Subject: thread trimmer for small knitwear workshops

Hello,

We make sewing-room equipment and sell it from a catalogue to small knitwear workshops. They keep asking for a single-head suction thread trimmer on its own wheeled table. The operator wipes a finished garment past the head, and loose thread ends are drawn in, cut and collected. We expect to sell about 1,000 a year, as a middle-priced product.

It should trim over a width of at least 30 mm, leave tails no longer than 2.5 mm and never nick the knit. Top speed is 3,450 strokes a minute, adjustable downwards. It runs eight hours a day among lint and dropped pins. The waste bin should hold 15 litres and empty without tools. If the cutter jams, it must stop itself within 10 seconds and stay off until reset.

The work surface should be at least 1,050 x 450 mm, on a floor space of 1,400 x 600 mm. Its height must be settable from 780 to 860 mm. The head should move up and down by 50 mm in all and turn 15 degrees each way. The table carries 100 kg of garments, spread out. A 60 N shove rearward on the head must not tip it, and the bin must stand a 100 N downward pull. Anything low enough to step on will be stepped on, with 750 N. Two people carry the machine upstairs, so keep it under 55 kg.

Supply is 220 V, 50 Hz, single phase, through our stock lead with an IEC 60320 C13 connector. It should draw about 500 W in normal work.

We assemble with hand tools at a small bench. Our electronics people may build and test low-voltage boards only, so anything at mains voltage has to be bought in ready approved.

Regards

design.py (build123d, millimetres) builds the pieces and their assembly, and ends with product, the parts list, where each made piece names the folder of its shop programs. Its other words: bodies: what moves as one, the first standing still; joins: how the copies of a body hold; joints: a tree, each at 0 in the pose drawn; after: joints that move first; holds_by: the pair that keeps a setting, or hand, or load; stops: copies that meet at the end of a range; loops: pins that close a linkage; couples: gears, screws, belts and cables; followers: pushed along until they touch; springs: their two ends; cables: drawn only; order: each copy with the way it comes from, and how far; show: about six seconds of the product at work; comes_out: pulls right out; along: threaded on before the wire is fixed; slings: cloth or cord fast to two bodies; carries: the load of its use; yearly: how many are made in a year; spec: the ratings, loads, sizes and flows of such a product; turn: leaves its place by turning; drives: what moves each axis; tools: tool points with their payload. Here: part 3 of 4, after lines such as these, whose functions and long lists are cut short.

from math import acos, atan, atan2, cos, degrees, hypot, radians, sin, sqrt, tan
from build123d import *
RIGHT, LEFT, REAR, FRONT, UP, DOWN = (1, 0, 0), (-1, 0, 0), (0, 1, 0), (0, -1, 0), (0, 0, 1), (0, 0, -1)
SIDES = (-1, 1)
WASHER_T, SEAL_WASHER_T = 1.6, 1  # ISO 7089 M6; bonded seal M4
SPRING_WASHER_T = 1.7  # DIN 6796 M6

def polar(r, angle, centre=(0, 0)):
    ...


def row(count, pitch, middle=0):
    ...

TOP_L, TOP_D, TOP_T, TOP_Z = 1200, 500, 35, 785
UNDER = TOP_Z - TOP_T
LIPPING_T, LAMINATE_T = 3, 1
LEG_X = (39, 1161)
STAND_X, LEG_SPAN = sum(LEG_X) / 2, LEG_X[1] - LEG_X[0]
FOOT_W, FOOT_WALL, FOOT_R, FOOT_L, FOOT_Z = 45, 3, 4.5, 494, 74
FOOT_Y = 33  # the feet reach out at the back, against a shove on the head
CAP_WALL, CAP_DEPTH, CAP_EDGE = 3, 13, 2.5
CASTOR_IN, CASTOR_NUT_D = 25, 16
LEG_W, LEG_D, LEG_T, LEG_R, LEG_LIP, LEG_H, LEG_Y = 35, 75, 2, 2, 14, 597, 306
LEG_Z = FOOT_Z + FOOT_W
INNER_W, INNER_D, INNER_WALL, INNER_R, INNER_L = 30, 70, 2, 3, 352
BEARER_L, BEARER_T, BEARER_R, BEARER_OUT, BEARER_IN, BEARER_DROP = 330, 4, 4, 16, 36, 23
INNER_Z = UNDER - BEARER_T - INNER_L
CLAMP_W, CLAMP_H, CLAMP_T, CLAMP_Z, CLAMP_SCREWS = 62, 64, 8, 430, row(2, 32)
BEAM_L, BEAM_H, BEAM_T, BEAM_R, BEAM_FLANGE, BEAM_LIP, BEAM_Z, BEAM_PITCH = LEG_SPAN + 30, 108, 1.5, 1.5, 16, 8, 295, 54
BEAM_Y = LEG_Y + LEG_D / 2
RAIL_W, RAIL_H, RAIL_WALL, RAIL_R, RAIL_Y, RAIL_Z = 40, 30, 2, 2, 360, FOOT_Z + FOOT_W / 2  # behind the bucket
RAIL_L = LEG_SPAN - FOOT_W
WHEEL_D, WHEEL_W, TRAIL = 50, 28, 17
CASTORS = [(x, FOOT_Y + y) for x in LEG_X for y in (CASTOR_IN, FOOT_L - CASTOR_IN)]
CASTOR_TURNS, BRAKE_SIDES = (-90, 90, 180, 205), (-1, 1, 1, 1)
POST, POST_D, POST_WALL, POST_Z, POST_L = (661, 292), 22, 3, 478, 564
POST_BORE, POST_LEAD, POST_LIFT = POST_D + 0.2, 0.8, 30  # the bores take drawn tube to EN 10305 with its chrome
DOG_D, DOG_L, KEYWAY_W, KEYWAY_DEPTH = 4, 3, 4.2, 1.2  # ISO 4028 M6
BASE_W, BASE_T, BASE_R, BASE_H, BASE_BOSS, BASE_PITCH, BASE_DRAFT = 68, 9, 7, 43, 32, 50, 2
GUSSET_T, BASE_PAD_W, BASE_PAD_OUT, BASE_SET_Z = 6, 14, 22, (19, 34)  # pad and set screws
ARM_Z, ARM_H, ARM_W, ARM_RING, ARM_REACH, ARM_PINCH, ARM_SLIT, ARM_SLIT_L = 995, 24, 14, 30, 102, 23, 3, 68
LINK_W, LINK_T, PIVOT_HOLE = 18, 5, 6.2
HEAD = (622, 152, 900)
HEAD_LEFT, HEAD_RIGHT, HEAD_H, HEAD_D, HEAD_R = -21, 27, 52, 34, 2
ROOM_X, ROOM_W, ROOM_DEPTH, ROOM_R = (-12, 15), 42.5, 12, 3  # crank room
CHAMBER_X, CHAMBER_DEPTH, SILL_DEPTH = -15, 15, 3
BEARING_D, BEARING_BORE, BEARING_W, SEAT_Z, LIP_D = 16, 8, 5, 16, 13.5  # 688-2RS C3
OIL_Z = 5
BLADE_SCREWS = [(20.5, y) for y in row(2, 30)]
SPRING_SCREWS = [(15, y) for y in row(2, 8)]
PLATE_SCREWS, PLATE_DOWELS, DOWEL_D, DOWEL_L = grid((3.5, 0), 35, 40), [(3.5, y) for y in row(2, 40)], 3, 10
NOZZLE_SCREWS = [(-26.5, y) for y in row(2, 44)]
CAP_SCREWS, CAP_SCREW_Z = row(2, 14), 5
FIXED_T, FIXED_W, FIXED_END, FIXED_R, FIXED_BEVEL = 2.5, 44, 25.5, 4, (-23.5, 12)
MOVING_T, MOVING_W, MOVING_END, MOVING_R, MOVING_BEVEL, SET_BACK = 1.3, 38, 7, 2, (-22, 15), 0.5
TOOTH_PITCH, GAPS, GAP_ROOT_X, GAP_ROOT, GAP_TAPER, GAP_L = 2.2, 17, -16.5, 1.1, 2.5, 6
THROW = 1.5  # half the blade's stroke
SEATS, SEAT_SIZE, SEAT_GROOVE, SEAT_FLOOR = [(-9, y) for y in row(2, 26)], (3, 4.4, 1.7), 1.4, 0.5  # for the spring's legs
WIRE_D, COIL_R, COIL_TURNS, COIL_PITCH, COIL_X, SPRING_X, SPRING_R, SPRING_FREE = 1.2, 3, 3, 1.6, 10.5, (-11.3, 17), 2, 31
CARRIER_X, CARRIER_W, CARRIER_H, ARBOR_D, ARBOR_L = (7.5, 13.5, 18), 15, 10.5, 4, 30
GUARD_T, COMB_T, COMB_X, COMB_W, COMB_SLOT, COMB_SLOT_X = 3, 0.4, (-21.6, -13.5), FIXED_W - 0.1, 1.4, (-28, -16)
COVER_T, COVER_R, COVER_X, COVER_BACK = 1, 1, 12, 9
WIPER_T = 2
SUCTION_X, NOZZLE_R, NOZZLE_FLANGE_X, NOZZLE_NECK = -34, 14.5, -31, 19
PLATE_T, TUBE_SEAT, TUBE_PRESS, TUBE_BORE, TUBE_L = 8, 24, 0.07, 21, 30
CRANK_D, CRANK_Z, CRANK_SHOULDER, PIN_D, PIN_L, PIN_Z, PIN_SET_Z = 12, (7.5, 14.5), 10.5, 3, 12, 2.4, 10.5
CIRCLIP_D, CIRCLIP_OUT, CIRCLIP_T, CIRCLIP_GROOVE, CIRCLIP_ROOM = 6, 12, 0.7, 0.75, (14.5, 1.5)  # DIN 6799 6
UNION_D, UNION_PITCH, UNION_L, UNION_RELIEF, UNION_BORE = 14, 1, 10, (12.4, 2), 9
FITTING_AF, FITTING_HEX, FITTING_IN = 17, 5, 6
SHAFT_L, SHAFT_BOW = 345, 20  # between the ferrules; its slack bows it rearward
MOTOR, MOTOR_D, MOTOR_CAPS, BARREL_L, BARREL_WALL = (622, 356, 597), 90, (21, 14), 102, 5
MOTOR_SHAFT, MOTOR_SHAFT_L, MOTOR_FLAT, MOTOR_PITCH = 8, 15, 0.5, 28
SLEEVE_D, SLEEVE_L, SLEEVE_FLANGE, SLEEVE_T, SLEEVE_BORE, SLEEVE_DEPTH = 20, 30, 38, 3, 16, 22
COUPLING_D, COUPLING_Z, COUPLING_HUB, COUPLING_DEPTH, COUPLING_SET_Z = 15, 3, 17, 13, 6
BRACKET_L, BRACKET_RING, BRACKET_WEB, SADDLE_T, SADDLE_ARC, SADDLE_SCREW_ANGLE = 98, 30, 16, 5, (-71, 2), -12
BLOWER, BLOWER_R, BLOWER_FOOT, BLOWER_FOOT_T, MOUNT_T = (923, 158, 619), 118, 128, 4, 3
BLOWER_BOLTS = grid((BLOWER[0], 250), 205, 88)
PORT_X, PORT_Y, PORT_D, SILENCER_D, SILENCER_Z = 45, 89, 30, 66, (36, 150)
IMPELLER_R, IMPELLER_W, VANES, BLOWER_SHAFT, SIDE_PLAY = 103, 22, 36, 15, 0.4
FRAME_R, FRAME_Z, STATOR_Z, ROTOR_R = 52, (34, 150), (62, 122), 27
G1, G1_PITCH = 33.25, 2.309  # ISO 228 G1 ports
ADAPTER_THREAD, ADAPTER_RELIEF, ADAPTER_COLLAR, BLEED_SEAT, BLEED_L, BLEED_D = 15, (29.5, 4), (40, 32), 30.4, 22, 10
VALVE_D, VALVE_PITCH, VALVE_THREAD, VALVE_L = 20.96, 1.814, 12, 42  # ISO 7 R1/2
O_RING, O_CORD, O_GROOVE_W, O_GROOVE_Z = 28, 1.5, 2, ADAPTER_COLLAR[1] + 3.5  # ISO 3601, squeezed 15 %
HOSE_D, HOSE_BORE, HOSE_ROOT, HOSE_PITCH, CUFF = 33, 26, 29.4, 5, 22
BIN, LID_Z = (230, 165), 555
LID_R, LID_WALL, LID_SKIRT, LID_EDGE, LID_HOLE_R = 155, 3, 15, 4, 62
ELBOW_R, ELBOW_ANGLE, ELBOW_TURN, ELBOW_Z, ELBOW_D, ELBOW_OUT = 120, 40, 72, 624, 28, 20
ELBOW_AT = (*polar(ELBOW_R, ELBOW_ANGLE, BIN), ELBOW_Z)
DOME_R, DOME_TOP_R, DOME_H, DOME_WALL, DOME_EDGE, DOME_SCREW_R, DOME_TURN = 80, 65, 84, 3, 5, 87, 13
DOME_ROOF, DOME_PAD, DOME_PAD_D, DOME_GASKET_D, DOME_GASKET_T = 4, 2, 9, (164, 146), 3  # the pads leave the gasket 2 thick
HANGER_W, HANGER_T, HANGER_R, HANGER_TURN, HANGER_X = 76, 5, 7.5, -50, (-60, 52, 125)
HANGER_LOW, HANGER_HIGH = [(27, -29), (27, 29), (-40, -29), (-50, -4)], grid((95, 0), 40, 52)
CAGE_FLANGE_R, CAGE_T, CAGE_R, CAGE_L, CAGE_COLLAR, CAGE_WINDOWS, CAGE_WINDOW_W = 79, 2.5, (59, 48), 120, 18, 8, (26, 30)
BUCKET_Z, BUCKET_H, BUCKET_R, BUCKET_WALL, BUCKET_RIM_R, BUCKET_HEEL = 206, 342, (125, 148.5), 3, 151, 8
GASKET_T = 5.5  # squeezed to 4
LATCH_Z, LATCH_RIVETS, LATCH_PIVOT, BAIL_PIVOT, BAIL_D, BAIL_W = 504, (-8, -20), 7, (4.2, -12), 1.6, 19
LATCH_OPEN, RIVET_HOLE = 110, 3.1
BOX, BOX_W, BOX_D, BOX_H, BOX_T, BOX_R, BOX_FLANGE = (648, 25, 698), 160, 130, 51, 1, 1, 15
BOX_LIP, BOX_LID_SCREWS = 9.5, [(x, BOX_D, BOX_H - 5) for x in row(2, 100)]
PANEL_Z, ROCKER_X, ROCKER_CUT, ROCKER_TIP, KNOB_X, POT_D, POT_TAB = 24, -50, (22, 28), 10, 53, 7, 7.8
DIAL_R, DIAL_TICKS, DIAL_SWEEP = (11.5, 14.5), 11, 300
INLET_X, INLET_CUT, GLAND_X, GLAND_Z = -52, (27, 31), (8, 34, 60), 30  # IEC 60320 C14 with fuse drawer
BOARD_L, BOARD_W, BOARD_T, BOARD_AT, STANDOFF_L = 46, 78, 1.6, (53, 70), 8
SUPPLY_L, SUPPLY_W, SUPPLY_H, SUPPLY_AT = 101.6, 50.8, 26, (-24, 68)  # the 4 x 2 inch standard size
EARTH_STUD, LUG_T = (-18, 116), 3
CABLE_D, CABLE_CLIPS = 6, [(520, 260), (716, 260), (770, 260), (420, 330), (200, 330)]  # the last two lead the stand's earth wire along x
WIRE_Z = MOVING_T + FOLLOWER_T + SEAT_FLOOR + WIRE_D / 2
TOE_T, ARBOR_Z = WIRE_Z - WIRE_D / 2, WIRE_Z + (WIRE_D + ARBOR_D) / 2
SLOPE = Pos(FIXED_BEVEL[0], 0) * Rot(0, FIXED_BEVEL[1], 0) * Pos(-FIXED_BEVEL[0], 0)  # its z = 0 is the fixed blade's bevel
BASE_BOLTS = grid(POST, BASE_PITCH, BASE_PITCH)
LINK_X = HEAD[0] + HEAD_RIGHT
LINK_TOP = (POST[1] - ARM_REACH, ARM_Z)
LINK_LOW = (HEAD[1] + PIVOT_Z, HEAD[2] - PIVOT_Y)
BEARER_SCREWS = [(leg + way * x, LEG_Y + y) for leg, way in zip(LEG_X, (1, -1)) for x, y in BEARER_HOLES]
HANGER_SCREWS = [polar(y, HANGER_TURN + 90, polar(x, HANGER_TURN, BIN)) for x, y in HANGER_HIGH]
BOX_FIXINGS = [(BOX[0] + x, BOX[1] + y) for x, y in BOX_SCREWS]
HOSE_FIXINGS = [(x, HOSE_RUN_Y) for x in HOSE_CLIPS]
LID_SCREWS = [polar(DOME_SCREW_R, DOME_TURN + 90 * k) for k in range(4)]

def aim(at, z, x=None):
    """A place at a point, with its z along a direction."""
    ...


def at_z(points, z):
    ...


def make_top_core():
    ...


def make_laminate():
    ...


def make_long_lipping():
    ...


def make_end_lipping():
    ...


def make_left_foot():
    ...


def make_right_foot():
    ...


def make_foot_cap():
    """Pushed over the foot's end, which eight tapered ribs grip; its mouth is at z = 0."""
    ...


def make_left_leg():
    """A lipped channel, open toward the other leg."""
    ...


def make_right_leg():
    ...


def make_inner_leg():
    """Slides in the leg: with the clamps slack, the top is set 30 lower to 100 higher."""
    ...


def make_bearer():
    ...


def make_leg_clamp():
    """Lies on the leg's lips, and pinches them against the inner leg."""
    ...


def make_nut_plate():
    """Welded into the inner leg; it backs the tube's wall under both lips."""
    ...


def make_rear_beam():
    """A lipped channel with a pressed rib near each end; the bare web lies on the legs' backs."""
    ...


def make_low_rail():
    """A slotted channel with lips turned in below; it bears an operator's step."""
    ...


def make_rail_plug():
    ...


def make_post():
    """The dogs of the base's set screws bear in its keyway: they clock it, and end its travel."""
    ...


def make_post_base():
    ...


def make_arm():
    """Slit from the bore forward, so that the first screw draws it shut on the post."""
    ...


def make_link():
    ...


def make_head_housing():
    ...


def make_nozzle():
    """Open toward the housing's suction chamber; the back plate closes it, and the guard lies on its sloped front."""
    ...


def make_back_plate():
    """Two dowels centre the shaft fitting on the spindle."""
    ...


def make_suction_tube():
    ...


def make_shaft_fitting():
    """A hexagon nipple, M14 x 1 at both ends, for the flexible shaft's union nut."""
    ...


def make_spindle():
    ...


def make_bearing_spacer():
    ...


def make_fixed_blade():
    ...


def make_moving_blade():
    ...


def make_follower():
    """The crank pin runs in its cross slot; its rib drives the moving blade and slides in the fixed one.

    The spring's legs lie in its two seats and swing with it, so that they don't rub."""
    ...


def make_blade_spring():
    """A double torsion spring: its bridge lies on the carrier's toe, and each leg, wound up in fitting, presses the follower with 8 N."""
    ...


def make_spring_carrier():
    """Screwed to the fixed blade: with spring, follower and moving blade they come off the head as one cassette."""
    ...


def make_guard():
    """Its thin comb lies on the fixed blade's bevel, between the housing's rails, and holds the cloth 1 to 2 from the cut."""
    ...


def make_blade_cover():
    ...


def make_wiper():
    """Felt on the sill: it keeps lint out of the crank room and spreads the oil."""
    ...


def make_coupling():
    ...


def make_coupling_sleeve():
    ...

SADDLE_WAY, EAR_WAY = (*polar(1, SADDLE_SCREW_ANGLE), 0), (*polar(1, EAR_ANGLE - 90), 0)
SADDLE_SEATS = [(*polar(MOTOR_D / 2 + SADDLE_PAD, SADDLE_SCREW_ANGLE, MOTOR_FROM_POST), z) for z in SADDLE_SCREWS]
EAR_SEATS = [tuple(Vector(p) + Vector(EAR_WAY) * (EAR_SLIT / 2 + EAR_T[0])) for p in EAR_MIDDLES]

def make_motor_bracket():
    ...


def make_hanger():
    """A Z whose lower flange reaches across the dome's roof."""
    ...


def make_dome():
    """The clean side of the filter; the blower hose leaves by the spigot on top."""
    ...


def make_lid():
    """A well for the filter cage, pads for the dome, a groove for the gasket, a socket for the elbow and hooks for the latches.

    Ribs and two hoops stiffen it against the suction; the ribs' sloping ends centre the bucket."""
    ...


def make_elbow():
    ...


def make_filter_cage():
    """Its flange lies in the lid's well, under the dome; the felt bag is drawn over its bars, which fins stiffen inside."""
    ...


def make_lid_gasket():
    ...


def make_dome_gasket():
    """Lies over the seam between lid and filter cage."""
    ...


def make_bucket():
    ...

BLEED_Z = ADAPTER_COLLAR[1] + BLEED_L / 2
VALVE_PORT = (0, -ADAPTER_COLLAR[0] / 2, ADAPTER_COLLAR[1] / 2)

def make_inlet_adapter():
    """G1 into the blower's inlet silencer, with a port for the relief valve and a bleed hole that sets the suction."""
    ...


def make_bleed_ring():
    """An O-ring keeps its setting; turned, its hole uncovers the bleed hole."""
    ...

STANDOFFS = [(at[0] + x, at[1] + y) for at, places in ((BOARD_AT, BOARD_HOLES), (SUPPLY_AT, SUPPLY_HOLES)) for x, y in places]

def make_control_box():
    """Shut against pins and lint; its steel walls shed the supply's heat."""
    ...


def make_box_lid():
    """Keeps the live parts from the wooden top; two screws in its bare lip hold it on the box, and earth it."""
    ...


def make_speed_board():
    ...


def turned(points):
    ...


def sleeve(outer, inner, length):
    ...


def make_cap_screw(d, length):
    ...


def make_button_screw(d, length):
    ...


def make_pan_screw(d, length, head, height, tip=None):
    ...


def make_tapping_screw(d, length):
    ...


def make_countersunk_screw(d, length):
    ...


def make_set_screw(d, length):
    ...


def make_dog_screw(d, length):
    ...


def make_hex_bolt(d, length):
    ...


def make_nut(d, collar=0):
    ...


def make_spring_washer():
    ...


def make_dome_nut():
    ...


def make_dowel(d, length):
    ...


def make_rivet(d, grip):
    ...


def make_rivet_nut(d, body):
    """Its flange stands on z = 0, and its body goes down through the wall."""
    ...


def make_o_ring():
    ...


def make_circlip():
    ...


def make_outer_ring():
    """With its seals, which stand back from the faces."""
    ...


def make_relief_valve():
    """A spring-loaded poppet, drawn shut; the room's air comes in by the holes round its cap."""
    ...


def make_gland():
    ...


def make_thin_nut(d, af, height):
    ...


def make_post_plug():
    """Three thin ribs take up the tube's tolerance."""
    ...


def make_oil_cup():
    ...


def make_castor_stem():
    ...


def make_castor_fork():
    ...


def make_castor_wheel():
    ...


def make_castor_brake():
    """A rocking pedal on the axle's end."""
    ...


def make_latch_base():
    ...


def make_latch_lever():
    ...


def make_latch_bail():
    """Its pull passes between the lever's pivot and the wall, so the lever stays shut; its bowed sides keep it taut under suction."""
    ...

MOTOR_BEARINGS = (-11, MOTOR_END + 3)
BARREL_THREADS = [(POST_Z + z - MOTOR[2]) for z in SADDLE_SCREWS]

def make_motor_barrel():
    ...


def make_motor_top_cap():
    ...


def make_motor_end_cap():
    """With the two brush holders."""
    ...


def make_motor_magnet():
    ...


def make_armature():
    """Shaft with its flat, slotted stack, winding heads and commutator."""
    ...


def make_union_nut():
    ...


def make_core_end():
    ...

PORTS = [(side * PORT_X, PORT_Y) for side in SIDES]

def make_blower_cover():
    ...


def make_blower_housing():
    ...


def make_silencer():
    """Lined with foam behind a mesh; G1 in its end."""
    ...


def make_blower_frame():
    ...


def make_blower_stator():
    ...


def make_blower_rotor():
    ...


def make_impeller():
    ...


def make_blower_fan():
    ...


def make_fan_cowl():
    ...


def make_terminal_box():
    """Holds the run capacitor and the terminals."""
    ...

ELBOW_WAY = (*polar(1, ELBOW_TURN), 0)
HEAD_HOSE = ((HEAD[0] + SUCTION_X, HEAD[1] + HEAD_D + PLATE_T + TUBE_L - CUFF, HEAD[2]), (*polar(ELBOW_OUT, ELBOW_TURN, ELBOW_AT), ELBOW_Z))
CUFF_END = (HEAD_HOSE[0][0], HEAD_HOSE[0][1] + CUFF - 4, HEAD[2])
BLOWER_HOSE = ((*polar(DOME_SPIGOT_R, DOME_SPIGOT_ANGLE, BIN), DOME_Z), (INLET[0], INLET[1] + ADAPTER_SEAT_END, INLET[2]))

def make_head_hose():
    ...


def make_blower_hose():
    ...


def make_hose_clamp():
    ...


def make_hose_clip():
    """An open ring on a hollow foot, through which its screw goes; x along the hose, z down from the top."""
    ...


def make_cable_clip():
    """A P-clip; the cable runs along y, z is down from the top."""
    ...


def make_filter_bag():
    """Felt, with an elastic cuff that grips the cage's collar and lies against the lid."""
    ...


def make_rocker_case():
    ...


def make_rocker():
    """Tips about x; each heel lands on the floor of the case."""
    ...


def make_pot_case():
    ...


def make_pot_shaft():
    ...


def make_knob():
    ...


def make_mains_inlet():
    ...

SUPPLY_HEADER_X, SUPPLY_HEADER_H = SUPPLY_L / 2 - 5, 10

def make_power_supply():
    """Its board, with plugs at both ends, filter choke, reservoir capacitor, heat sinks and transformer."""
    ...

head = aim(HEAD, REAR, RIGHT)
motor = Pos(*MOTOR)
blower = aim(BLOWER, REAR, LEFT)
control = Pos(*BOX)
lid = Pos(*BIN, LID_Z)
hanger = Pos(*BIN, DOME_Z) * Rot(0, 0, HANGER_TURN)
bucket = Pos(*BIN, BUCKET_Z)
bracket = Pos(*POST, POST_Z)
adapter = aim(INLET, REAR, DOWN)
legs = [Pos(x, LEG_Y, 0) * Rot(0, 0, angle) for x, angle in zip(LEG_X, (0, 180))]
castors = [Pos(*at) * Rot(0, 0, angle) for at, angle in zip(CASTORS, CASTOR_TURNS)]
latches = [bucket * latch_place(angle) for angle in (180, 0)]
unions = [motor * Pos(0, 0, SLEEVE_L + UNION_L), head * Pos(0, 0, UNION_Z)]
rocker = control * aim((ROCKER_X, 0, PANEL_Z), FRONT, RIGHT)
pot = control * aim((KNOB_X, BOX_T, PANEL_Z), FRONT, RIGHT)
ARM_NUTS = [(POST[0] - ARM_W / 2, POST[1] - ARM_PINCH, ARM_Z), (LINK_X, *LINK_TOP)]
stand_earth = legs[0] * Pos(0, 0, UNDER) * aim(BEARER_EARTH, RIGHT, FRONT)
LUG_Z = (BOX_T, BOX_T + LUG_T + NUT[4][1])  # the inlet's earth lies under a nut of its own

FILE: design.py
BEAM_BOLTS = [(x, z) for x in LEG_X for z in row(2, BEAM_PITCH, BEAM_Z)]
BLOWER_SEAT = UNDER - MOUNT_T - BLOWER_FOOT_T

if __name__ == "__main__":
    def each(shape, places):
        return [place * shape for place in places]

    def facing(way, points, frame=Location()):
        return [frame * aim(p, way) for p in points]

    assembly = Compound(children=[
        Pos(0, 0, UNDER) * make_top_core(),  # Top core-1
        Pos(0, 0, TOP_Z - LAMINATE_T) * make_laminate(),  # Laminate-1
        *each(make_long_lipping(), [Pos(TOP_L / 2, y, TOP_Z - TOP_T / 2) for y in row(2, TOP_D - LIPPING_T, TOP_D / 2)]),  # Long lipping
        *each(make_end_lipping(), [Pos(x, TOP_D / 2, TOP_Z - TOP_T / 2) * Rot(0, 0, 90) for x in row(2, TOP_L - LIPPING_T, TOP_L / 2)]),  # End lipping
        Pos(LEG_X[0], FOOT_Y, FOOT_Z + FOOT_W / 2) * make_left_foot(),  # Left foot-1
        Pos(LEG_X[1], FOOT_Y, FOOT_Z + FOOT_W / 2) * make_right_foot(),  # Right foot-1
        Pos(LEG_X[0], LEG_Y, LEG_Z) * make_left_leg(),  # Left leg-1
        Pos(LEG_X[1], LEG_Y, LEG_Z) * make_right_leg(),  # Right leg-1
        *each(make_foot_cap(), [aim((x, y, FOOT_Z + FOOT_W / 2), way, RIGHT) for x in LEG_X for y, way in ((FOOT_Y + CAP_DEPTH, FRONT), (FOOT_Y + FOOT_L - CAP_DEPTH, REAR))]),  # Foot cap
        *each(make_rivet_nut(12, CASTOR_NUT_D), facing(DOWN, at_z(CASTORS, FOOT_Z))),  # Castor nut
        *each(make_castor_stem(), [Pos(*at) for at in CASTORS]),  # Castor stem
        *each(make_castor_fork(), castors),  # Castor fork
        *each(make_castor_wheel(), [c * aim((TRAIL, 0, WHEEL_D / 2), REAR) for c in castors]),  # Castor wheel
        *each(make_castor_brake(), [c * aim((TRAIL, s * (WHEEL_W / 2 + 2.5), WHEEL_D / 2), (0, s, 0), (-s, 0, -s * 0.9)) for c, s in zip(castors, BRAKE_SIDES)]),  # Castor brake
        *each(make_inner_leg(), [leg * Pos((LEG_W - INNER_W) / 2 - LEG_T, 0, INNER_Z) for leg in legs]),  # Inner leg
        *each(make_bearer(), [leg * Pos(0, 0, UNDER) for leg in legs]),  # Bearer
        *each(make_nut_plate(), [leg * aim((LEG_W / 2 - LEG_T - INNER_WALL, 0, CLAMP_Z), LEFT, REAR) for leg in legs]),  # Nut plate
        *each(make_leg_clamp(), [leg * aim((LEG_W / 2, 0, CLAMP_Z), RIGHT, REAR) for leg in legs]),  # Leg clamp
        *each(make_button_screw(8, 20), [leg * aim((LEG_W / 2 + CLAMP_T, y, CLAMP_Z), RIGHT) for leg in legs for y in CLAMP_SCREWS]),  # Leg screw
        aim((STAND_X, BEAM_Y + BEAM_T, BEAM_Z), FRONT, RIGHT) * make_rear_beam(),  # Rear beam-1
        *each(make_hex_bolt(8, 12), facing(REAR, [(x, BEAM_Y + BEAM_T, z) for x, z in BEAM_BOLTS])),  # Beam bolt
        *each(make_nut(8), facing(FRONT, [(x, BEAM_Y - LEG_T, z) for x, z in BEAM_BOLTS])),  # Beam nut
        Pos(STAND_X, RAIL_Y, RAIL_Z) * make_low_rail(),  # Low rail-1
        *each(make_rail_plug(), [aim((STAND_X + s * RAIL_L / 2, RAIL_Y, RAIL_Z), (-s, 0, 0), REAR) for s in SIDES]),  # Rail plug
        *each(make_cap_screw(8, 12), [aim((STAND_X + s * (RAIL_L / 2 + FOOT_WALL), RAIL_Y, RAIL_Z), (s, 0, 0)) for s in SIDES]),  # Rail screw
        *each(make_tapping_screw(6.3, 32), facing(DOWN, at_z(BEARER_SCREWS, UNDER - BEARER_T))),  # Bearer screw

        Pos(*POST, TOP_Z) * make_post_base(),  # Post base-1
        *each(make_button_screw(6, 55), facing(UP, at_z(BASE_BOLTS, TOP_Z + BASE_T))),  # Base bolt
        *each(sleeve(18, 6.4, 1.6), facing(DOWN, at_z(BASE_BOLTS, UNDER))),  # Base washer
        *each(make_nut(6, 1.8), facing(DOWN, at_z(BASE_BOLTS, UNDER - 1.6))),  # Base nut
        *each(make_dog_screw(6, 12), facing(REAR, [(POST[0], POST[1] + POST_D / 2 - KEYWAY_DEPTH + 12, TOP_Z + z) for z in BASE_SET_Z])),  # Post set screw
        bracket * make_post(),  # Post-1
        *each(make_post_plug(), [bracket * aim((0, 0, POST_L), UP), bracket * aim((0, 0, 0), DOWN)]),  # Post plug
        Pos(*POST, ARM_Z) * make_arm(),  # Arm-1
        aim((LINK_X, (LINK_TOP[0] + LINK_LOW[0]) / 2, (LINK_TOP[1] + LINK_LOW[1]) / 2), RIGHT, (0, LINK_TOP[0] - LINK_LOW[0], LINK_TOP[1] - LINK_LOW[1])) * make_link(),  # Link-1
        aim((POST[0] + ARM_W / 2 + WASHER_T, *ARM_NUTS[0][1:]), RIGHT) * make_button_screw(6, 25),  # Arm screw-1
        aim((POST[0] + ARM_W / 2 + WASHER_T, *LINK_TOP), RIGHT) * make_button_screw(6, 30),  # Link screw-1

        *each(sleeve(12, 6.4, WASHER_T), facing(LEFT, ARM_NUTS) + facing(RIGHT, [(POST[0] + ARM_W / 2, y, z) for _, y, z in ARM_NUTS] + [(LINK_X + LINK_T, *LINK_LOW)])),  # Arm washer
        *each(make_spring_washer(), facing(LEFT, [(x - WASHER_T, y, z) for x, y, z in ARM_NUTS]) + facing(RIGHT, [(LINK_X + LINK_T + WASHER_T, *LINK_LOW)])),  # Spring washer
        *each(make_dome_nut(), facing(LEFT, [(x - WASHER_T - SPRING_WASHER_T, y, z) for x, y, z in ARM_NUTS])),  # Dome nut
        aim((LINK_X + LINK_T + WASHER_T + SPRING_WASHER_T, *LINK_LOW), RIGHT) * make_cap_screw(6, 16),  # Pivot screw-1

        head * make_head_housing(),  # Head housing-1
        head * make_nozzle(),  # Nozzle-1
        head * Pos(0, 0, HEAD_D) * make_back_plate(),  # Back plate-1
        head * Pos(SUCTION_X, 0, HEAD_D + PLATE_T) * make_suction_tube(),  # Suction tube-1
        head * Pos(0, 0, HEAD_D + PLATE_T) * make_shaft_fitting(),  # Shaft fitting-1
        *each(make_cap_screw(3, 16), facing(UP, at_z(PLATE_SCREWS + NOZZLE_SCREWS, HEAD_D + PLATE_T), head)),  # Plate screw
        *each(make_dowel(DOWEL_D, DOWEL_L), facing(UP, at_z(PLATE_DOWELS, HEAD_D - DOWEL_L / 2), head)),  # Plate dowel
        head * make_spindle(),  # Spindle-1
        head * Pos(-THROW, 0, PIN_Z) * make_dowel(PIN_D, PIN_L),  # Crank pin-1
        head * aim((PIN_D / 2 - THROW + 5, 0, PIN_SET_Z), RIGHT) * make_set_screw(3, 5),  # Pin set screw-1
        *each(make_outer_ring(), [head * Pos(0, 0, z) for z in (SEAT_Z, HEAD_D - BEARING_W)]),  # Bearing outer ring
        *each(sleeve(10.6, BEARING_BORE, BEARING_W), [head * Pos(0, 0, z) for z in (SEAT_Z, HEAD_D - BEARING_W)]),  # Bearing inner ring
        head * Pos(0, 0, SEAT_Z + BEARING_W) * make_bearing_spacer(),  # Bearing spacer-1
        head * Pos(0, 0, HEAD_D) * make_circlip(),  # Circlip-1
        head * make_blade_spring(),  # Blade spring-1
        head * make_spring_carrier(),  # Spring carrier-1
        head * aim((COIL_X, -ARBOR_L / 2, ARBOR_Z), REAR) * make_dowel(ARBOR_D, ARBOR_L),  # Spring arbor-1
        *each(make_countersunk_screw(2.5, 6), facing(DOWN, at_z(SPRING_SCREWS, -FIXED_T), head)),  # Spring screw
        head * Pos((ROOM_X[0] + CHAMBER_X) / 2, 0, SILL_DEPTH - WIPER_T) * make_wiper(),  # Wiper-1
        head * Pos(0, 0, MOVING_T) * make_follower(),  # Follower-1
        head * make_moving_blade(),  # Moving blade-1
        head * make_fixed_blade(),  # Fixed blade-1
        *each(make_countersunk_screw(3, 10), facing(DOWN, at_z(BLADE_SCREWS, -FIXED_T), head)),  # Blade screw
        head * SLOPE * make_guard(),  # Guard-1
        *each(make_countersunk_screw(2.5, 8), facing(DOWN, at_z(NOZZLE_SCREWS, -COMB_T), head * SLOPE)),  # Guard screw
        head * make_blade_cover(),  # Blade cover-1
        *each(make_button_screw(3, 5), facing(RIGHT, [(HEAD_RIGHT + COVER_T, y, CAP_SCREW_Z) for y in CAP_SCREWS], head)),  # Cover screw
        head * aim((0, -HEAD_H / 2, OIL_Z), FRONT, RIGHT) * make_oil_cup(),  # Oil cup-1

        bracket * make_motor_bracket(),  # Motor bracket-1
        *each(make_button_screw(5, 16), facing(EAR_WAY, EAR_SEATS, bracket)),  # Pinch screw
        *each(make_button_screw(5, 12), facing(SADDLE_WAY, SADDLE_SEATS, bracket)),  # Saddle screw
        motor * make_motor_barrel(),  # Motor barrel-1
        motor * make_motor_top_cap(),  # Motor top cap-1
        motor * make_motor_end_cap(),  # Motor end cap-1
        *each(make_motor_magnet(), [motor * Rot(0, 0, angle) for angle in (15, 195)]),  # Motor magnet
        *each(sleeve(22, MOTOR_SHAFT + 0.06, 7), [motor * Pos(0, 0, z) for z in MOTOR_BEARINGS]),  # Motor bearing
        motor * make_armature(),  # Armature-1
        motor * Pos(0, 0, COUPLING_Z) * make_coupling(),  # Coupling-1
        motor * aim((MOTOR_SHAFT / 2 - MOTOR_FLAT + 4, 0, COUPLING_Z + COUPLING_SET_Z), RIGHT) * make_set_screw(3, 4),  # Coupling set screw-1
        motor * make_coupling_sleeve(),  # Coupling sleeve-1
        *each(make_cap_screw(4, 10), [motor * Pos(x, 0, SLEEVE_T) for x in row(2, MOTOR_PITCH)]),  # Sleeve screw
        *each(make_union_nut(), unions),  # Union nut
        *each(make_core_end(), unions),  # Core end

        blower * make_blower_cover(),  # Blower cover-1
        blower * make_blower_housing(),  # Blower housing-1
        *each(make_silencer(), [blower * Pos(*port, SILENCER_Z[0]) for port in PORTS]),  # Silencer
        blower * make_blower_frame(),  # Blower frame-1
        blower * make_blower_stator(),  # Blower stator-1
        *each(sleeve(35, BLOWER_SHAFT + 0.06, 11), [blower * Pos(0, 0, z) for z in (-30, FRAME_Z[1] - 13)]),  # Blower bearing
        blower * Pos(0, 0, 16) * sleeve(28, BLOWER_SHAFT - 1.5, 7),  # Blower seal-1
        blower * make_fan_cowl(),  # Fan cowl-1
        blower * make_terminal_box(),  # Terminal box-1
        blower * make_blower_rotor(),  # Blower rotor-1
        blower * make_impeller(),  # Impeller-1
        blower * make_blower_fan(),  # Blower fan-1
        *each(make_countersunk_screw(8, 60), facing(UP, at_z(BLOWER_BOLTS, TOP_Z))),  # Blower bolt
        *each(sleeve(24, 8.2, MOUNT_T), facing(DOWN, at_z(BLOWER_BOLTS, UNDER) + at_z(BLOWER_BOLTS, BLOWER_SEAT))),  # Rubber mount
        *each(sleeve(24, 8.4, 2), facing(DOWN, at_z(BLOWER_BOLTS, BLOWER_SEAT - MOUNT_T))),  # Blower washer
        *each(make_nut(8, 2.4), facing(DOWN, at_z(BLOWER_BOLTS, BLOWER_SEAT - MOUNT_T - 2))),  # Blower nut
        adapter * make_inlet_adapter(),  # Inlet adapter-1
        adapter * Pos(0, 0, O_GROOVE_Z) * make_o_ring(),  # O-ring-1
        adapter * Pos(0, 0, BLEED_Z) * make_bleed_ring(),  # Bleed ring-1
        adapter * aim(VALVE_PORT, FRONT) * Pos(0, 0, 2) * make_relief_valve(),  # Relief valve-1

        hanger * make_hanger(),  # Hanger-1
        *each(make_tapping_screw(6.3, 32), facing(DOWN, at_z(HANGER_SCREWS, UNDER - HANGER_T))),  # Hanger screw
        lid * Pos(0, 0, DOME_PAD) * Rot(0, 0, DOME_TURN) * make_dome(),  # Dome-1
        lid * make_dome_gasket(),  # Dome gasket-1
        lid * make_lid(),  # Lid-1
        *each(make_cap_screw(4, 16), facing(UP, at_z(HANGER_LOW, HANGER_T), hanger) + facing(UP, at_z(LID_SCREWS, DOME_PAD + DOME_WALL), lid)),  # Dome screw
        *each(sleeve(9, 4.3, SEAL_WASHER_T), facing(DOWN, at_z(HANGER_LOW, -DOME_ROOF), hanger) + facing(DOWN, at_z(LID_SCREWS, -LID_WALL), lid)),  # Dome washer
        *each(make_nut(4, 1.8), facing(DOWN, at_z(HANGER_LOW, -DOME_ROOF - SEAL_WASHER_T), hanger) + facing(DOWN, at_z(LID_SCREWS, -LID_WALL - SEAL_WASHER_T), lid)),  # Lock nut
        Pos(*ELBOW_AT) * Rot(0, 0, ELBOW_TURN) * make_elbow(),  # Elbow-1
        lid * Pos(0, 0, -CAGE_T) * make_filter_cage(),  # Filter cage-1
        lid * Pos(0, 0, -CAGE_T) * make_filter_bag(),  # Filter bag-1
        lid * Pos(0, 0, -LID_WALL - GASKET_T) * make_lid_gasket(),  # Lid gasket-1
        bucket * make_bucket(),  # Bucket-1
        *each(make_latch_base(), latches),  # Latch base
        *each(make_latch_lever(), latches),  # Latch lever
        *each(make_latch_bail(), latches),  # Latch bail
        *each(make_rivet(3, BUCKET_WALL + 1), [latch * aim((1, 0, v), RIGHT) for latch in latches for v in LATCH_RIVETS]),  # Latch rivet
        Pos(*CUFF_END) * make_head_hose(),  # Head hose-1
        aim(HEAD_HOSE[0], REAR) * sleeve(HOSE_D, HOSE_BORE, CUFF - 4),  # Hose cuff-1
        Pos(*BLOWER_HOSE[0]) * make_blower_hose(),  # Blower hose-1
        *each(make_hose_clamp(), [aim(Vector(at) + Vector(way) * CUFF / 2, way, side) for at, way, side in zip(HEAD_HOSE + BLOWER_HOSE, (REAR, ELBOW_WAY, UP, REAR), (DOWN, (*polar(1, ELBOW_TURN + 90), 0), REAR, DOWN))]),  # Hose clamp
        *each(make_hose_clip(), [aim(at, DOWN, RIGHT) for at in at_z(HOSE_FIXINGS, UNDER)]),  # Hose clip
        *each(make_cable_clip(), [aim(at, DOWN, way) for at, way in zip(at_z(CABLE_CLIPS, UNDER), (LEFT, LEFT, LEFT, REAR, REAR))]),  # Cable clip
        *each(make_tapping_screw(4.2, 19), facing(DOWN, at_z(BOX_FIXINGS + CABLE_CLIPS, UNDER - 2) + at_z(HOSE_FIXINGS, UNDER - 3))),  # Fixing screw

        control * make_control_box(),  # Control box-1
        control * Pos(0, 0, BOX_H) * make_box_lid(),  # Box lid-1
        *each(make_tapping_screw(2.9, 6.5), facing(REAR, BOX_LID_SCREWS, control)),  # Lid screw
        *each(sleeve(4.2, 3, STANDOFF_L), [control * Pos(*at) for at in STANDOFFS]),  # Standoff
        control * Pos(*BOARD_AT, STANDOFF_L) * make_speed_board(),  # Speed board-1
        control * Pos(*SUPPLY_AT, STANDOFF_L) * make_power_supply(),  # Power supply-1
        *each(make_pan_screw(3, 6, 5.6, 2.4), [control * Pos(*at, STANDOFF_L + BOARD_T) for at in STANDOFFS]),  # Board screw
        rocker * make_rocker_case(),  # Rocker case-1
        rocker * Rot(ROCKER_TIP, 0, 0) * make_rocker(),  # Rocker-1
        pot * make_pot_case(),  # Potentiometer-1
        pot * make_pot_shaft(),  # Potentiometer shaft-1
        pot * Pos(0, 0, BOX_T) * make_thin_nut(POT_D, 10, 2),  # Potentiometer nut-1
        pot * Pos(0, 0, 2) * make_knob(),  # Knob-1
        control * aim((INLET_X, BOX_D, PANEL_Z), REAR, LEFT) * make_mains_inlet(),  # Mains inlet-1
        *each(make_gland(), facing(REAR, [(x, BOX_D, GLAND_Z) for x in GLAND_X], control)),  # Gland
        *each(make_thin_nut(12, 15, 3), facing(FRONT, [(x, BOX_D - BOX_T, GLAND_Z) for x in GLAND_X], control)),  # Gland nut
        control * Pos(*EARTH_STUD) * turned([(0, 0), (2, 0), (2, 16), (0, 16)]),  # Earth stud-1
        *each(sleeve(8, 4.3, LUG_T), [*(control * Pos(*EARTH_STUD, z) for z in LUG_Z), stand_earth]),  # Earth lugs
        *each(make_nut(4), [*(control * Pos(*EARTH_STUD, z + LUG_T) for z in LUG_Z), stand_earth * aim((0, 0, -BEARER_T), DOWN)]),  # Earth nut
        stand_earth * Pos(0, 0, LUG_T) * make_button_screw(4, 12),  # Earth screw-1
    ])

STAND_GREY, DARK_GREY = "#b0b7bb paint", "#55585e plastic"
CASTOR = "low machine castor 50 x 28 mm, nylon wheel, side brake, stem M12, 150 kg"
CUTTER_MOTOR = "permanent-magnet DC motor 48 V 120 W 3450 rpm, frame 90"
SWIRL = "side-channel blower 220 V 370 W 2800 rpm 80 m3/h 11 kPa, capacitor-run motor with thermal cut-out"
FLEXIBLE_SHAFT = f"flexible shaft {SHAFT_L} long, 4 mm wound core in a 9 mm casing, least radius 60, nuts M14x1"
LATCH = "toggle latch clip 70 mm with sprung wire bail"
SWITCH = "two-pole rocker switch 250 V 16 A"
POT = "potentiometer 100k linear, 16 mm"


def made(folder, material, finish, **more):
    return {"folder": folder, "material": material, "finish": finish, **more}


def bought(name, finish=None, material=None, grams=None, **more):
    return {key: value for key, value in dict(bought=name, finish=finish, material=material, grams=grams, **more).items() if value}


def thread(male, d, pitch, start, end):
    ends = [(0, 0, p) if isinstance(p, (int, float)) else p for p in (start, end)]
    return {"male": male, "d": d, "pitch": pitch, "from": ends[0], "to": ends[1]}


def copies(name, *numbers):
    """Copies 1 to n of a piece, or first to last."""
    first, last = numbers if len(numbers) == 2 else (1, numbers[0])
    return [f"{name}-{k}" for k in range(first, last + 1)]


def put(names, way=None, travel=None, **more):
    step = {"put": [names] if isinstance(names, str) else names, **more}
    return {**step, "from": way, "travel": travel} if way else step


def group(name, *steps):
    return {"group": name, "steps": list(steps)}


def hinge(name, on, moves, at, axis, **more):
    return {"name": name, "type": "hinge", "on": on, "moves": moves, "at": at, "axis": axis, **more}


def cable(d, finish, *points, on_post=0):
    """Through points on the frame, the last few on the post, each heading from the one before to the one after."""
    bodies = ["frame"] * (len(points) - on_post) + ["post"] * on_post
    ways = [(Vector(b) - Vector(a)).normalized() for a, b in zip(points[:1] + points, points[1:] + points[-1:])]
    return {"d": d, "finish": finish, "through": [list(station) for station in zip(bodies, points, ways)]}


def in_box(x, y, z):
    return (BOX[0] + x, BOX[1] + y, BOX[2] + z)


def in_head(x, y, z):
    return tuple((head * Pos(x, y, z)).position)


# Terminals on the speed board: 48 V in, cutter motor, potentiometer
TERMINALS = {"J1": (-6, 33), "J2": (6, 33), "RV1": (15, -24)}
TERMINAL_PITCH, POT_PITCH = 5.08, 2.5


def terminal(name, offset, above=0, behind=0):
    return in_box(BOARD_AT[0] + TERMINALS[name][0] + offset, BOARD_AT[1] + TERMINALS[name][1] + behind, STANDOFF_L + BOARD_T + above)


def on_supply(end, y, above=0):
    return in_box(SUPPLY_AT[0] + end * SUPPLY_HEADER_X, SUPPLY_AT[1] + y, STANDOFF_L + BOARD_T + SUPPLY_HEADER_H + above)


def to_terminal(finish, name, offset, *points):
    """Into the mouth of a screw terminal, from behind."""
    return cable(2.2, finish, *points, terminal(name, offset, 9, 15), terminal(name, offset, 3, 9), terminal(name, offset, 1.5, 2))


def to_header(finish, name, offset, *points):
    return cable(2.2, finish, *points, terminal(name, offset, 14), terminal(name, offset, 1.2))


def to_earth(lug, *points):
    return cable(2.2, GREEN, *points, in_box(EARTH_STUD[0] + 4, EARTH_STUD[1], LUG_Z[lug] + 2))


def gland(k, y):
    return in_box(GLAND_X[k], BOX_D + y, GLAND_Z)


def rocker_tab(i, j):
    return in_box(ROCKER_X + 6 * i, 28, PANEL_Z + 7 * j)


def inlet_tab(k):
    return in_box(INLET_X + 7 * k, BOX_D - 23, PANEL_Z)


def in_clip(k, y):
    return (CABLE_CLIPS[k][0] - 11, CABLE_CLIPS[k][1] + y, UNDER - CABLE_D / 2 - 1)


BROWN, BLUE, RED, GREEN, HALF_PITCH = "#6b3f22 plastic", "#2b59c3 plastic", "#c0281e plastic", "#7fae2a plastic", TERMINAL_PITCH / 2
MOTOR_PARTS = ["Motor barrel-1", "Motor top cap-1", "Motor end cap-1", *copies("Motor magnet", 2), *copies("Motor bearing", 2), "Armature-1"]
BLOWER_PARTS = ["Blower housing-1", "Blower cover-1", *copies("Silencer", 2), "Blower frame-1", "Blower stator-1", *copies("Blower bearing", 2),
                "Blower seal-1", "Fan cowl-1", "Terminal box-1", "Blower rotor-1", "Impeller-1", "Blower fan-1"]
CASTOR_PARTS = ("Castor stem", "Castor fork", "Castor wheel", "Castor brake")

product = {
    "name": "Thread trimming machine",
    "yearly": 1000,
    "pieces": {
        "Top core": made("top_core", "plywood", "plywood"),
        "Laminate": made("laminate", "phenolic laminate", "#ebe4e1 plastic"),
        "Long lipping": made("long_lipping", "maple", "maple"),
        "End lipping": made("end_lipping", "maple", "maple"),
        "Left foot": made("left_foot", "mild steel S235", STAND_GREY),
        "Right foot": made("right_foot", "mild steel S235", STAND_GREY),
        "Left leg": made("left_leg", "steel DC01", STAND_GREY),
        "Right leg": made("right_leg", "steel DC01", STAND_GREY),
        "Foot cap": made("foot_cap", "TPE", "#9da5ab plastic"),
        "Inner leg": made("inner_leg", "mild steel S235", STAND_GREY),
        "Bearer": made("bearer", "mild steel S235", STAND_GREY),
        "Leg clamp": made("leg_clamp", "mild steel S235", STAND_GREY),
        "Nut plate": made("nut_plate", "mild steel S235", STAND_GREY),
        "Rear beam": made("rear_beam", "steel DC01", STAND_GREY),
        "Low rail": made("low_rail", "mild steel S235", STAND_GREY),
        "Rail plug": made("rail_plug", "mild steel S235", STAND_GREY),
        "Post base": made("post_base", "aluminium A356", "black paint"),
        "Post": made("post", "mild steel S235", "chrome"),
        "Arm": made("arm", "aluminium 6061-T6", "aluminium"),
        "Link": made("link", "aluminium 6061-T6", "aluminium"),
        "Head housing": made("head_housing", "aluminium 6061-T6", "black anodised aluminium"),
        "Nozzle": made("nozzle", "aluminium 6061-T6", "aluminium"),
        "Back plate": made("back_plate", "aluminium 6061-T6", "aluminium", threads=[thread(False, UNION_D, UNION_PITCH, CIRCLIP_ROOM[1], PLATE_T)]),
        "Suction tube": made("suction_tube", "aluminium 6061-T6", "aluminium"),
        "Shaft fitting": made("shaft_fitting", "brass C360", "nickel", threads=[
            thread(True, UNION_D, UNION_PITCH, -UNION_RELIEF[1], -FITTING_IN), thread(True, UNION_D, UNION_PITCH, FITTING_HEX + UNION_RELIEF[1], FITTING_HEX + UNION_L)]),
        "Spindle": made("spindle", "alloy steel 42CrMo4", "steel"),
        "Bearing spacer": made("bearing_spacer", "aluminium 6061-T6", "aluminium"),
        "Blade spring": made("blade_spring", "stainless spring steel 301", "stainless steel", flexible=True),
        "Spring carrier": made("spring_carrier", "aluminium 6061-T6", "aluminium"),
        "Wiper": made("wiper", "felt", "white felt"),
        "Follower": made("follower", "acetal (POM)", "white plastic"),
        # Like clipper blades: high-carbon steel at 60 HRC, chromed against rust
        "Moving blade": made("moving_blade", "tool steel O1", "chrome"),
        "Fixed blade": made("fixed_blade", "tool steel O1", "chrome"),
        "Guard": made("guard", "stainless steel 304", "stainless steel"),
        "Blade cover": made("blade_cover", "steel DC01", "black paint"),
        "Motor bracket": made("motor_bracket", "aluminium 6063-T6", "aluminium"),
        "Coupling": made("coupling", "free-cutting steel 11SMnPb30", "blackened steel"),
        "Coupling sleeve": made("coupling_sleeve", "free-cutting steel 11SMnPb30", "blackened steel", threads=[
            thread(True, UNION_D, UNION_PITCH, SLEEVE_L + UNION_RELIEF[1], SLEEVE_L + UNION_L)]),
        "Inlet adapter": made("inlet_adapter", "aluminium 6061-T6", "aluminium", threads=[
            thread(True, G1, G1_PITCH, -ADAPTER_RELIEF[1], -ADAPTER_THREAD), thread(False, VALVE_D, VALVE_PITCH, VALVE_PORT, (0, 0, VALVE_PORT[2]))]),
        "Bleed ring": made("bleed_ring", "acetal (POM)", "black plastic"),
        "Hanger": made("hanger", "structural steel S355", "#50535a paint"),
        "Dome": made("dome", "ABS", DARK_GREY),
        "Lid": made("lid", "ABS", DARK_GREY),
        "Elbow": made("elbow", "ABS", DARK_GREY),
        "Filter cage": made("filter_cage", "PP", "white plastic"),
        "Lid gasket": made("lid_gasket", "foam", "black foam"),
        "Dome gasket": made("dome_gasket", "foam", "black foam"),
        "Bucket": made("bucket", "PP", "#cfd0dc plastic"),
        "Control box": made("control_box", "steel DC01", "#2f66bb paint"),
        "Box lid": made("box_lid", "galvanised steel DX51D", "zinc steel"),
        "Speed board": made("speed_board", "FR4", "green"),

        **{name: bought(size, "black plastic" if name == "Gland" else "zinc steel") for name, size in {
            "Leg screw": "ISO7380 M8x20", "Beam bolt": "ISO4017 M8x12", "Beam nut": "ISO4032 M8", "Rail screw": "ISO4762 M8x12",
            "Bearer screw": "TAPPING 6.3x32", "Base bolt": "ISO7380 M6x55", "Base nut": "ISO7040 M6",
            "Arm screw": "ISO7380 M6x25", "Link screw": "ISO7380 M6x30", "Arm washer": "ISO7089 M6", "Dome nut": "DIN1587 M6", "Pivot screw": "ISO4762 M6x16",
            "Plate screw": "ISO4762 M3x16", "Pin set screw": "ISO4026 M3x5", "Bearing outer ring": "BEARING 688",
            "Bearing inner ring": "BEARING 688", "Spring screw": "ISO10642 M2.5x6", "Blade screw": "ISO10642 M3x10", "Guard screw": "ISO10642 M2.5x8",
            "Plate dowel": "ISO2338 3x10", "Spring arbor": "ISO2338 4x30", "Circlip": "DIN6799 6", "Lid screw": "TAPPING 2.9x6.5",
            "Cover screw": "ISO7380 M3x5", "Pinch screw": "ISO7380 M5x16", "Saddle screw": "ISO7380 M5x12", "Coupling set screw": "ISO4026 M3x4",
            "Sleeve screw": "ISO4762 M4x10", "Blower bolt": "ISO10642 M8x60", "Blower nut": "ISO7040 M8", "Hanger screw": "TAPPING 6.3x32",
            "Dome screw": "ISO4762 M4x16", "Lock nut": "ISO10511 M4", "Latch rivet": "RIVET 3x4",
            "Fixing screw": "TAPPING 4.2x19", "Standoff": "STANDOFF M3x8", "Board screw": "ISO7045 M3x6", "Gland": "GLAND M12",
            "Earth stud": "STUD M4x16", "Earth nut": "ISO4032 M4", "Earth screw": "ISO7380 M4x12"}.items()},
        "Spring washer": bought("conical spring washer DIN 6796 M6", "zinc steel", "spring steel", 1.4),
        "Crank pin": bought("hardened dowel pin ISO 8734 3 x 12", "steel", "bearing steel 100Cr6", 0.7),
        "Dome washer": bought("bonded sealing washer M4, 9 x 1", "zinc steel", "steel", 0.3),
        "Base washer": bought("large washer ISO 7093 M6", "zinc steel", "steel", 3),
        "Blower washer": bought("large washer ISO 7093 M8", "zinc steel", "steel", 6),
        "Post set screw": bought("dog-point set screw ISO 4028 M6 x 12", "zinc steel", "steel", 1.8, threads=[thread(True, 6, 1, 0, DOG_L - 12)]),
        "Relief valve": bought("vacuum relief valve R1/2, set to 7 kPa", "brass", "brass", 95, threads=[thread(True, VALVE_D, VALVE_PITCH, 0, -VALVE_THREAD)]),
        "Castor nut": bought("rivet nut M12", "zinc steel", "steel", 11, threads=[thread(False, 12, 1.75, 1.5, -13)]),
        "Castor stem": bought(CASTOR, "zinc steel", "steel", 41, threads=[thread(True, 12, 1.75, 72.5, 86)]),
        "Castor fork": bought(CASTOR, "zinc steel", "steel", 80),
        "Castor wheel": bought(CASTOR, "black plastic", "PA6", 55),
        "Castor brake": bought(CASTOR, "zinc steel", "steel", 9),
        "Post plug": bought("ribbed tube plug 22 x 3 with a chromed cap", "chrome", "LDPE", 2, flexible=True),
        "Oil cup": bought("wick oil cup M5 with spring lid", "nickel", "brass", 9, threads=[thread(True, 5, 0.8, 0, -4.5)]),
        "Motor barrel": bought(CUTTER_MOTOR, "zinc steel", "steel", 900, threads=[
            thread(False, 5, 0.8, (*polar(MOTOR_D / 2, SADDLE_SCREW_ANGLE), z), (*polar(MOTOR_D / 2 - BARREL_WALL, SADDLE_SCREW_ANGLE), z)) for z in BARREL_THREADS]),
        "Motor top cap": bought(CUTTER_MOTOR, "black paint", "aluminium", 150, threads=[thread(False, 4, 0.7, (x, 0, 0), (x, 0, -9)) for x in row(2, MOTOR_PITCH)]),
        "Motor end cap": bought(CUTTER_MOTOR, "black paint", "aluminium", 120),
        "Motor magnet": bought(CUTTER_MOTOR, "dark grey", "ferrite", 190),
        "Motor bearing": bought(CUTTER_MOTOR, "steel", "steel", 12),
        "Armature": bought(CUTTER_MOTOR, "copper", "steel", 1050),
        "Union nut": bought(FLEXIBLE_SHAFT, "blackened steel", "steel", 20, threads=[thread(False, UNION_D, UNION_PITCH, -7, 0)]),
        "Core end": bought(FLEXIBLE_SHAFT, "steel", "steel", 6),
        "Blower cover": bought(SWIRL, "#cdd3de paint", "aluminium", 1200),
        "Blower housing": bought(SWIRL, "#cdd3de paint", "aluminium", 1850),
        "Silencer": bought(SWIRL, "#3a3c40 paint", "steel", 330, threads=[thread(False, G1, G1_PITCH, SILENCER_Z[1] - SILENCER_Z[0], SILENCER_Z[1] - SILENCER_Z[0] - 18)]),
        "Blower frame": bought(SWIRL, "#cdd3de paint", "aluminium", 640),
        "Blower stator": bought(SWIRL, "copper", "steel", 3500),
        "Blower bearing": bought(SWIRL, "steel", "steel", 45),
        "Blower seal": bought(SWIRL, "black rubber", "rubber NBR", 5),
        "Fan cowl": bought(SWIRL, "#cdd3de paint", "steel", 200),
        "Terminal box": bought(SWIRL, "black plastic", "PA6", 220),
        "Blower rotor": bought(SWIRL, "steel", "steel", 1350),
        "Impeller": bought(SWIRL, "aluminium", "aluminium", 620),
        "Blower fan": bought(SWIRL, "black plastic", "PP", 35),
        "O-ring": bought("ORING 28x1.5", "black rubber", "rubber NBR"),
        "Rubber mount": bought("anti-vibration washer 24 x 8 x 3", "black rubber", "rubber NR", 1.5),
        "Filter bag": bought("polyester felt filter bag 120 x 120 with elastic cuff", "white felt", "felt", 35),
        "Latch base": bought(LATCH, "stainless steel", "stainless steel 304", 5),
        "Latch lever": bought(LATCH, "stainless steel", "stainless steel 304", 8),
        "Latch bail": bought(LATCH, "stainless steel", "stainless steel 304", 2, flexible=True),
        "Head hose": bought("corrugated suction hose 26 x 33 with cuffs, 750 long", "#62656e plastic", "TPE", 150, tube=HOSE_D),
        "Hose cuff": bought("hose cuff 26 x 33", "#62656e plastic", "TPE", 6),
        "Blower hose": bought("corrugated suction hose 26 x 33 with cuffs, 900 long", "#45474e plastic", "TPE", 190, tube=HOSE_D),
        "Hose clamp": bought("worm-drive hose clip 25 to 40", "stainless steel", "stainless steel 304", 14),
        "Hose clip": bought("stand-off pipe clip 33", "black plastic", "PA6", 9),
        "Cable clip": bought("cable P-clip 6", "black plastic", "PA6", 1),
        "Rocker case": bought(SWITCH, "black plastic", "PA6", 10),
        "Rocker": bought(SWITCH, "#c62f32 plastic", "PC", 3),
        "Potentiometer": bought(POT, "zinc steel", "steel", 7, threads=[thread(True, POT_D, 0.75, 0, 6)]),
        "Potentiometer shaft": bought(POT, "black plastic", "PA6", 1),
        "Potentiometer nut": bought("panel nut M7x0.75", "zinc steel", "steel", 1, threads=[thread(False, POT_D, 0.75, 0, 2)]),
        "Knob": bought("fluted knob 19, push-on for a 6 mm knurled shaft", "black plastic", "ABS", 3),
        "Mains inlet": bought("IEC C14 mains inlet 250 V 10 A with 5 A slow fuse", "black plastic", "PA6", 16),
        "Power supply": bought("open-frame power supply 100-240 V to 48 V 4.2 A, 4 x 2 inch, with fuse, varistor and mains filter", "green", "FR4", 190),
        "Gland nut": bought("gland lock nut M12x1.5", "black plastic", "PA6", 1, threads=[thread(False, 12, 1.5, 0, 3)]),
        "Earth lugs": bought("ring terminals M4 on a toothed washer", "brass", "brass", 1),
    },

    "bodies": {
        "frame": [],
        "post": ["Post-1", *copies("Post plug", 2), "Motor bracket-1", *copies("Pinch screw", 3), *copies("Saddle screw", 2), *MOTOR_PARTS[:-1],
                 "Coupling sleeve-1", *copies("Sleeve screw", 2), "Union nut-1"],
        "motor rotor": ["Armature-1", "Coupling-1", "Coupling set screw-1", "Core end-1"],
        "arm": ["Arm-1", "Arm screw-1", "Link screw-1", *copies("Arm washer", 4), *copies("Spring washer", 2), *copies("Dome nut", 2)],
        "link": ["Link-1"],
        "head": ["Head housing-1", "Nozzle-1", "Back plate-1", "Suction tube-1", "Shaft fitting-1", *copies("Plate screw", 6), *copies("Bearing outer ring", 2),
                 *copies("Plate dowel", 2), "Bearing spacer-1", "Blade spring-1", "Spring carrier-1", "Spring arbor-1", *copies("Spring screw", 2), "Wiper-1",
                 "Fixed blade-1", *copies("Blade screw", 2), "Guard-1", *copies("Guard screw", 2), "Blade cover-1", *copies("Cover screw", 2), "Oil cup-1",
                 "Union nut-2", "Pivot screw-1", "Arm washer-5", "Spring washer-3", "Hose cuff-1", "Hose clamp-1"],
        "spindle": ["Spindle-1", "Crank pin-1", "Pin set screw-1", *copies("Bearing inner ring", 2), "Circlip-1", "Core end-2"],
        "blade": ["Moving blade-1", "Follower-1"],
        "impeller": ["Blower rotor-1", "Impeller-1", "Blower fan-1"],
        "bleed ring": ["Bleed ring-1"],
        "bucket": ["Bucket-1", *copies("Latch base", 2), *copies("Latch rivet", 4)],
        **{f"{part} {k}": [f"Latch {part}-{k}"] for part in ("lever", "bail") for k in (1, 2)},
        "knob": ["Potentiometer shaft-1", "Knob-1"],
        "rocker": ["Rocker-1"],
        **{f"fork {k}": [f"Castor fork-{k}", f"Castor brake-{k}"] for k in range(1, 5)},
        **{f"wheel {k}": [f"Castor wheel-{k}"] for k in range(1, 5)},
    },
    "joins": [
        *[[name, "Top core-1", "glue"] for name in ["Laminate-1", *copies("Long lipping", 2), *copies("End lipping", 2)]],
        # MIG fillet welds
        ["Left leg-1", "Left foot-1", "weld"], ["Right leg-1", "Right foot-1", "weld"],
        *[[f"{name}-{k}", f"Inner leg-{k}", "weld"] for name in ("Bearer", "Nut plate") for k in (1, 2)],
        *[[f"Rail plug-{k}", "Low rail-1", "weld"] for k in (1, 2)],
        *[[f"{name}-{k}", "Left foot-1" if k < 3 else "Right foot-1", how] for k in range(1, 5) for name, how in (("Foot cap", "press"), ("Castor nut", "crimp"))],
        *[[name, "Post-1", "press"] for name in copies("Post plug", 2)],
        ["Motor bracket-1", "Post-1", "clamp"],
        ["Suction tube-1", "Back plate-1", "press"],
        *[[f"Bearing outer ring-{k}", "Head housing-1", "press"] for k in (1, 2)],
        *[[f"Bearing inner ring-{k}", "Spindle-1", "press"] for k in (1, 2)],
        *[[name, "Head housing-1", "press"] for name in copies("Plate dowel", 2)], ["Spring arbor-1", "Spring carrier-1", "press"],
        ["Wiper-1", "Head housing-1", "glue"],
        ["Elbow-1", "Lid-1", "glue"], ["Lid gasket-1", "Lid-1", "glue"],
        ["Filter bag-1", "Filter cage-1", "press"],  # its elastic cuff is stretched over the collar
        *[[f"Hose clamp-{k}", name, "clamp"] for k, name in ((1, "Hose cuff-1"), (2, "Head hose-1"), (3, "Blower hose-1"), (4, "Blower hose-1"))],
        ["Hose cuff-1", "Suction tube-1", "press"], ["Head hose-1", "Elbow-1", "press"], ["Blower hose-1", "Dome-1", "press"], ["Blower hose-1", "Inlet adapter-1", "press"],
        *[[name, "Control box-1", "press"] for name in [*copies("Standoff", 8), "Earth stud-1"]],  # self-clinching, drawn without their heads
        ["Rocker case-1", "Control box-1", "snap"], ["Mains inlet-1", "Control box-1", "snap"],
        ["Knob-1", "Potentiometer shaft-1", "press"],
    ],
    "joints": [
        # The head's height is set at the base, from above the top: the post carries motor, flexible shaft and head together.
        {"name": "height", "type": "slide", "on": "frame", "moves": "post", "at": (*POST, TOP_Z + BASE_H / 2), "axis": UP,
         "range": [-POST_LIFT, POST_LIFT], "holds_by": ["Post set screw-1", "Post-1"]},
        hinge("cutter", "post", "motor rotor", MOTOR, UP),
        # The shaft's slack takes up arm, link and tilt: it bends at R 100 as drawn, and at R 70 or more at the end of each range.
        {"name": "post", "type": "turn-slide", "on": "post", "moves": "arm", "at": (*POST, ARM_Z), "axis": UP,
         "range": {"slide": [-10, 10], "turn": [-20, 20]}, "holds_by": ["Arm-1", "Post-1"]},
        hinge("link swing", "arm", "link", (LINK_X + LINK_T, *LINK_TOP), RIGHT, range=[-20, 20], holds_by=["Link-1", "Arm-1"]),
        hinge("head tilt", "link", "head", (LINK_X, *LINK_LOW), RIGHT, range=[-20, 20], holds_by=["Head housing-1", "Link-1"]),
        hinge("spindle", "head", "spindle", in_head(0, 0, (SEAT_Z + HEAD_D) / 2), REAR),
        {"name": "blade", "type": "slide", "on": "head", "moves": "blade", "at": HEAD, "axis": UP, "range": [-THROW, THROW]},
        hinge("blower", "frame", "impeller", BLOWER, REAR),
        hinge("bleed", "frame", "bleed ring", (adapter * Pos(0, 0, BLEED_Z)).position, REAR, holds_by=["O-ring-1", "Bleed ring-1"]),
        hinge("speed", "frame", "knob", pot.position, REAR, range=[-DIAL_SWEEP / 2, DIAL_SWEEP / 2]),
        hinge("switch", "frame", "rocker", rocker.position, RIGHT, range=[-2 * ROCKER_TIP, 0], holds_by=["Rocker-1", "Rocker case-1"]),
        {"name": "bucket", "type": "slide", "on": "frame", "moves": "bucket", "at": (*BIN, BUCKET_Z + BUCKET_H), "axis": DOWN, "range": [0, BUCKET_Z - 8],
         "comes_out": True, "after": {"latch 1": LATCH_OPEN, "latch 2": LATCH_OPEN}, "holds_by": ["Latch bail-1", "Lid-1"]},
        *[joint for k, latch in enumerate(latches, 1) for joint in (
            hinge(f"latch {k}", "bucket", f"lever {k}", (latch * Pos(LATCH_PIVOT, 0, 0)).position, -latch.y_axis.direction, range=[0, LATCH_OPEN], holds_by=[f"Latch bail-{k}", "Lid-1"]),
            hinge(f"bail {k}", f"lever {k}", f"bail {k}", (latch * Pos(BAIL_PIVOT[0], 0, BAIL_PIVOT[1])).position, latch.y_axis.direction, range=[0, LATCH_OPEN + 60]))],
        *[hinge(f"swivel {k}", "frame", f"fork {k}", (*at, 66), UP) for k, at in enumerate(CASTORS, 1)],
        *[hinge(f"roll {k}", f"fork {k}", f"wheel {k}", (c * Pos(TRAIL, 0, WHEEL_D / 2)).position, c.y_axis.direction) for k, c in enumerate(castors, 1)],
    ],
    "stops": [{"joint": "height", "at": side * POST_LIFT, "between": ["Post-1", f"Post set screw-{k}"]} for k, side in ((1, 1), (2, -1))],
    "springs": [{"copy": "Blade spring-1", "from": ["head", in_head(SPRING_X[1], 0, WIRE_Z)], "to": ["blade", in_head(*SEATS[1], WIRE_Z)]}],
    "couples": [{"follows": "spindle", "drive": "cutter", "ratio": -1, "cable": True}],
    "loops": [{"type": "slot", "between": ["blade", "spindle"], "at": in_head(-THROW, 0, PIN_Z + 2), "axis": REAR, "along": RIGHT}],
    "followers": [{"joint": f"bail {k}", "between": [f"Latch bail-{k}", "Lid-1", "Bucket-1"], "toward": -1} for k in (1, 2)],
    "slings": [["Head hose-1", "frame", "head"]],  # a hose that bends with the head, its cuff there drawn as a piece of its own
    "drives": [
        {"joint": "cutter", "by": ["Motor barrel-1", "Armature-1"], "rated": 0.33, "peak": 0.42, "speed": 3450 * 6},
        {"joint": "blower", "by": ["Blower stator-1", "Blower rotor-1"], "rated": 1.26, "peak": 2.2, "speed": 2800 * 6},
    ],
    "tools": [{"on": "Fixed blade-1", "at": in_head(GAP_ROOT_X - 2, 0, -FIXED_T), "payload_kg": 0.5}],
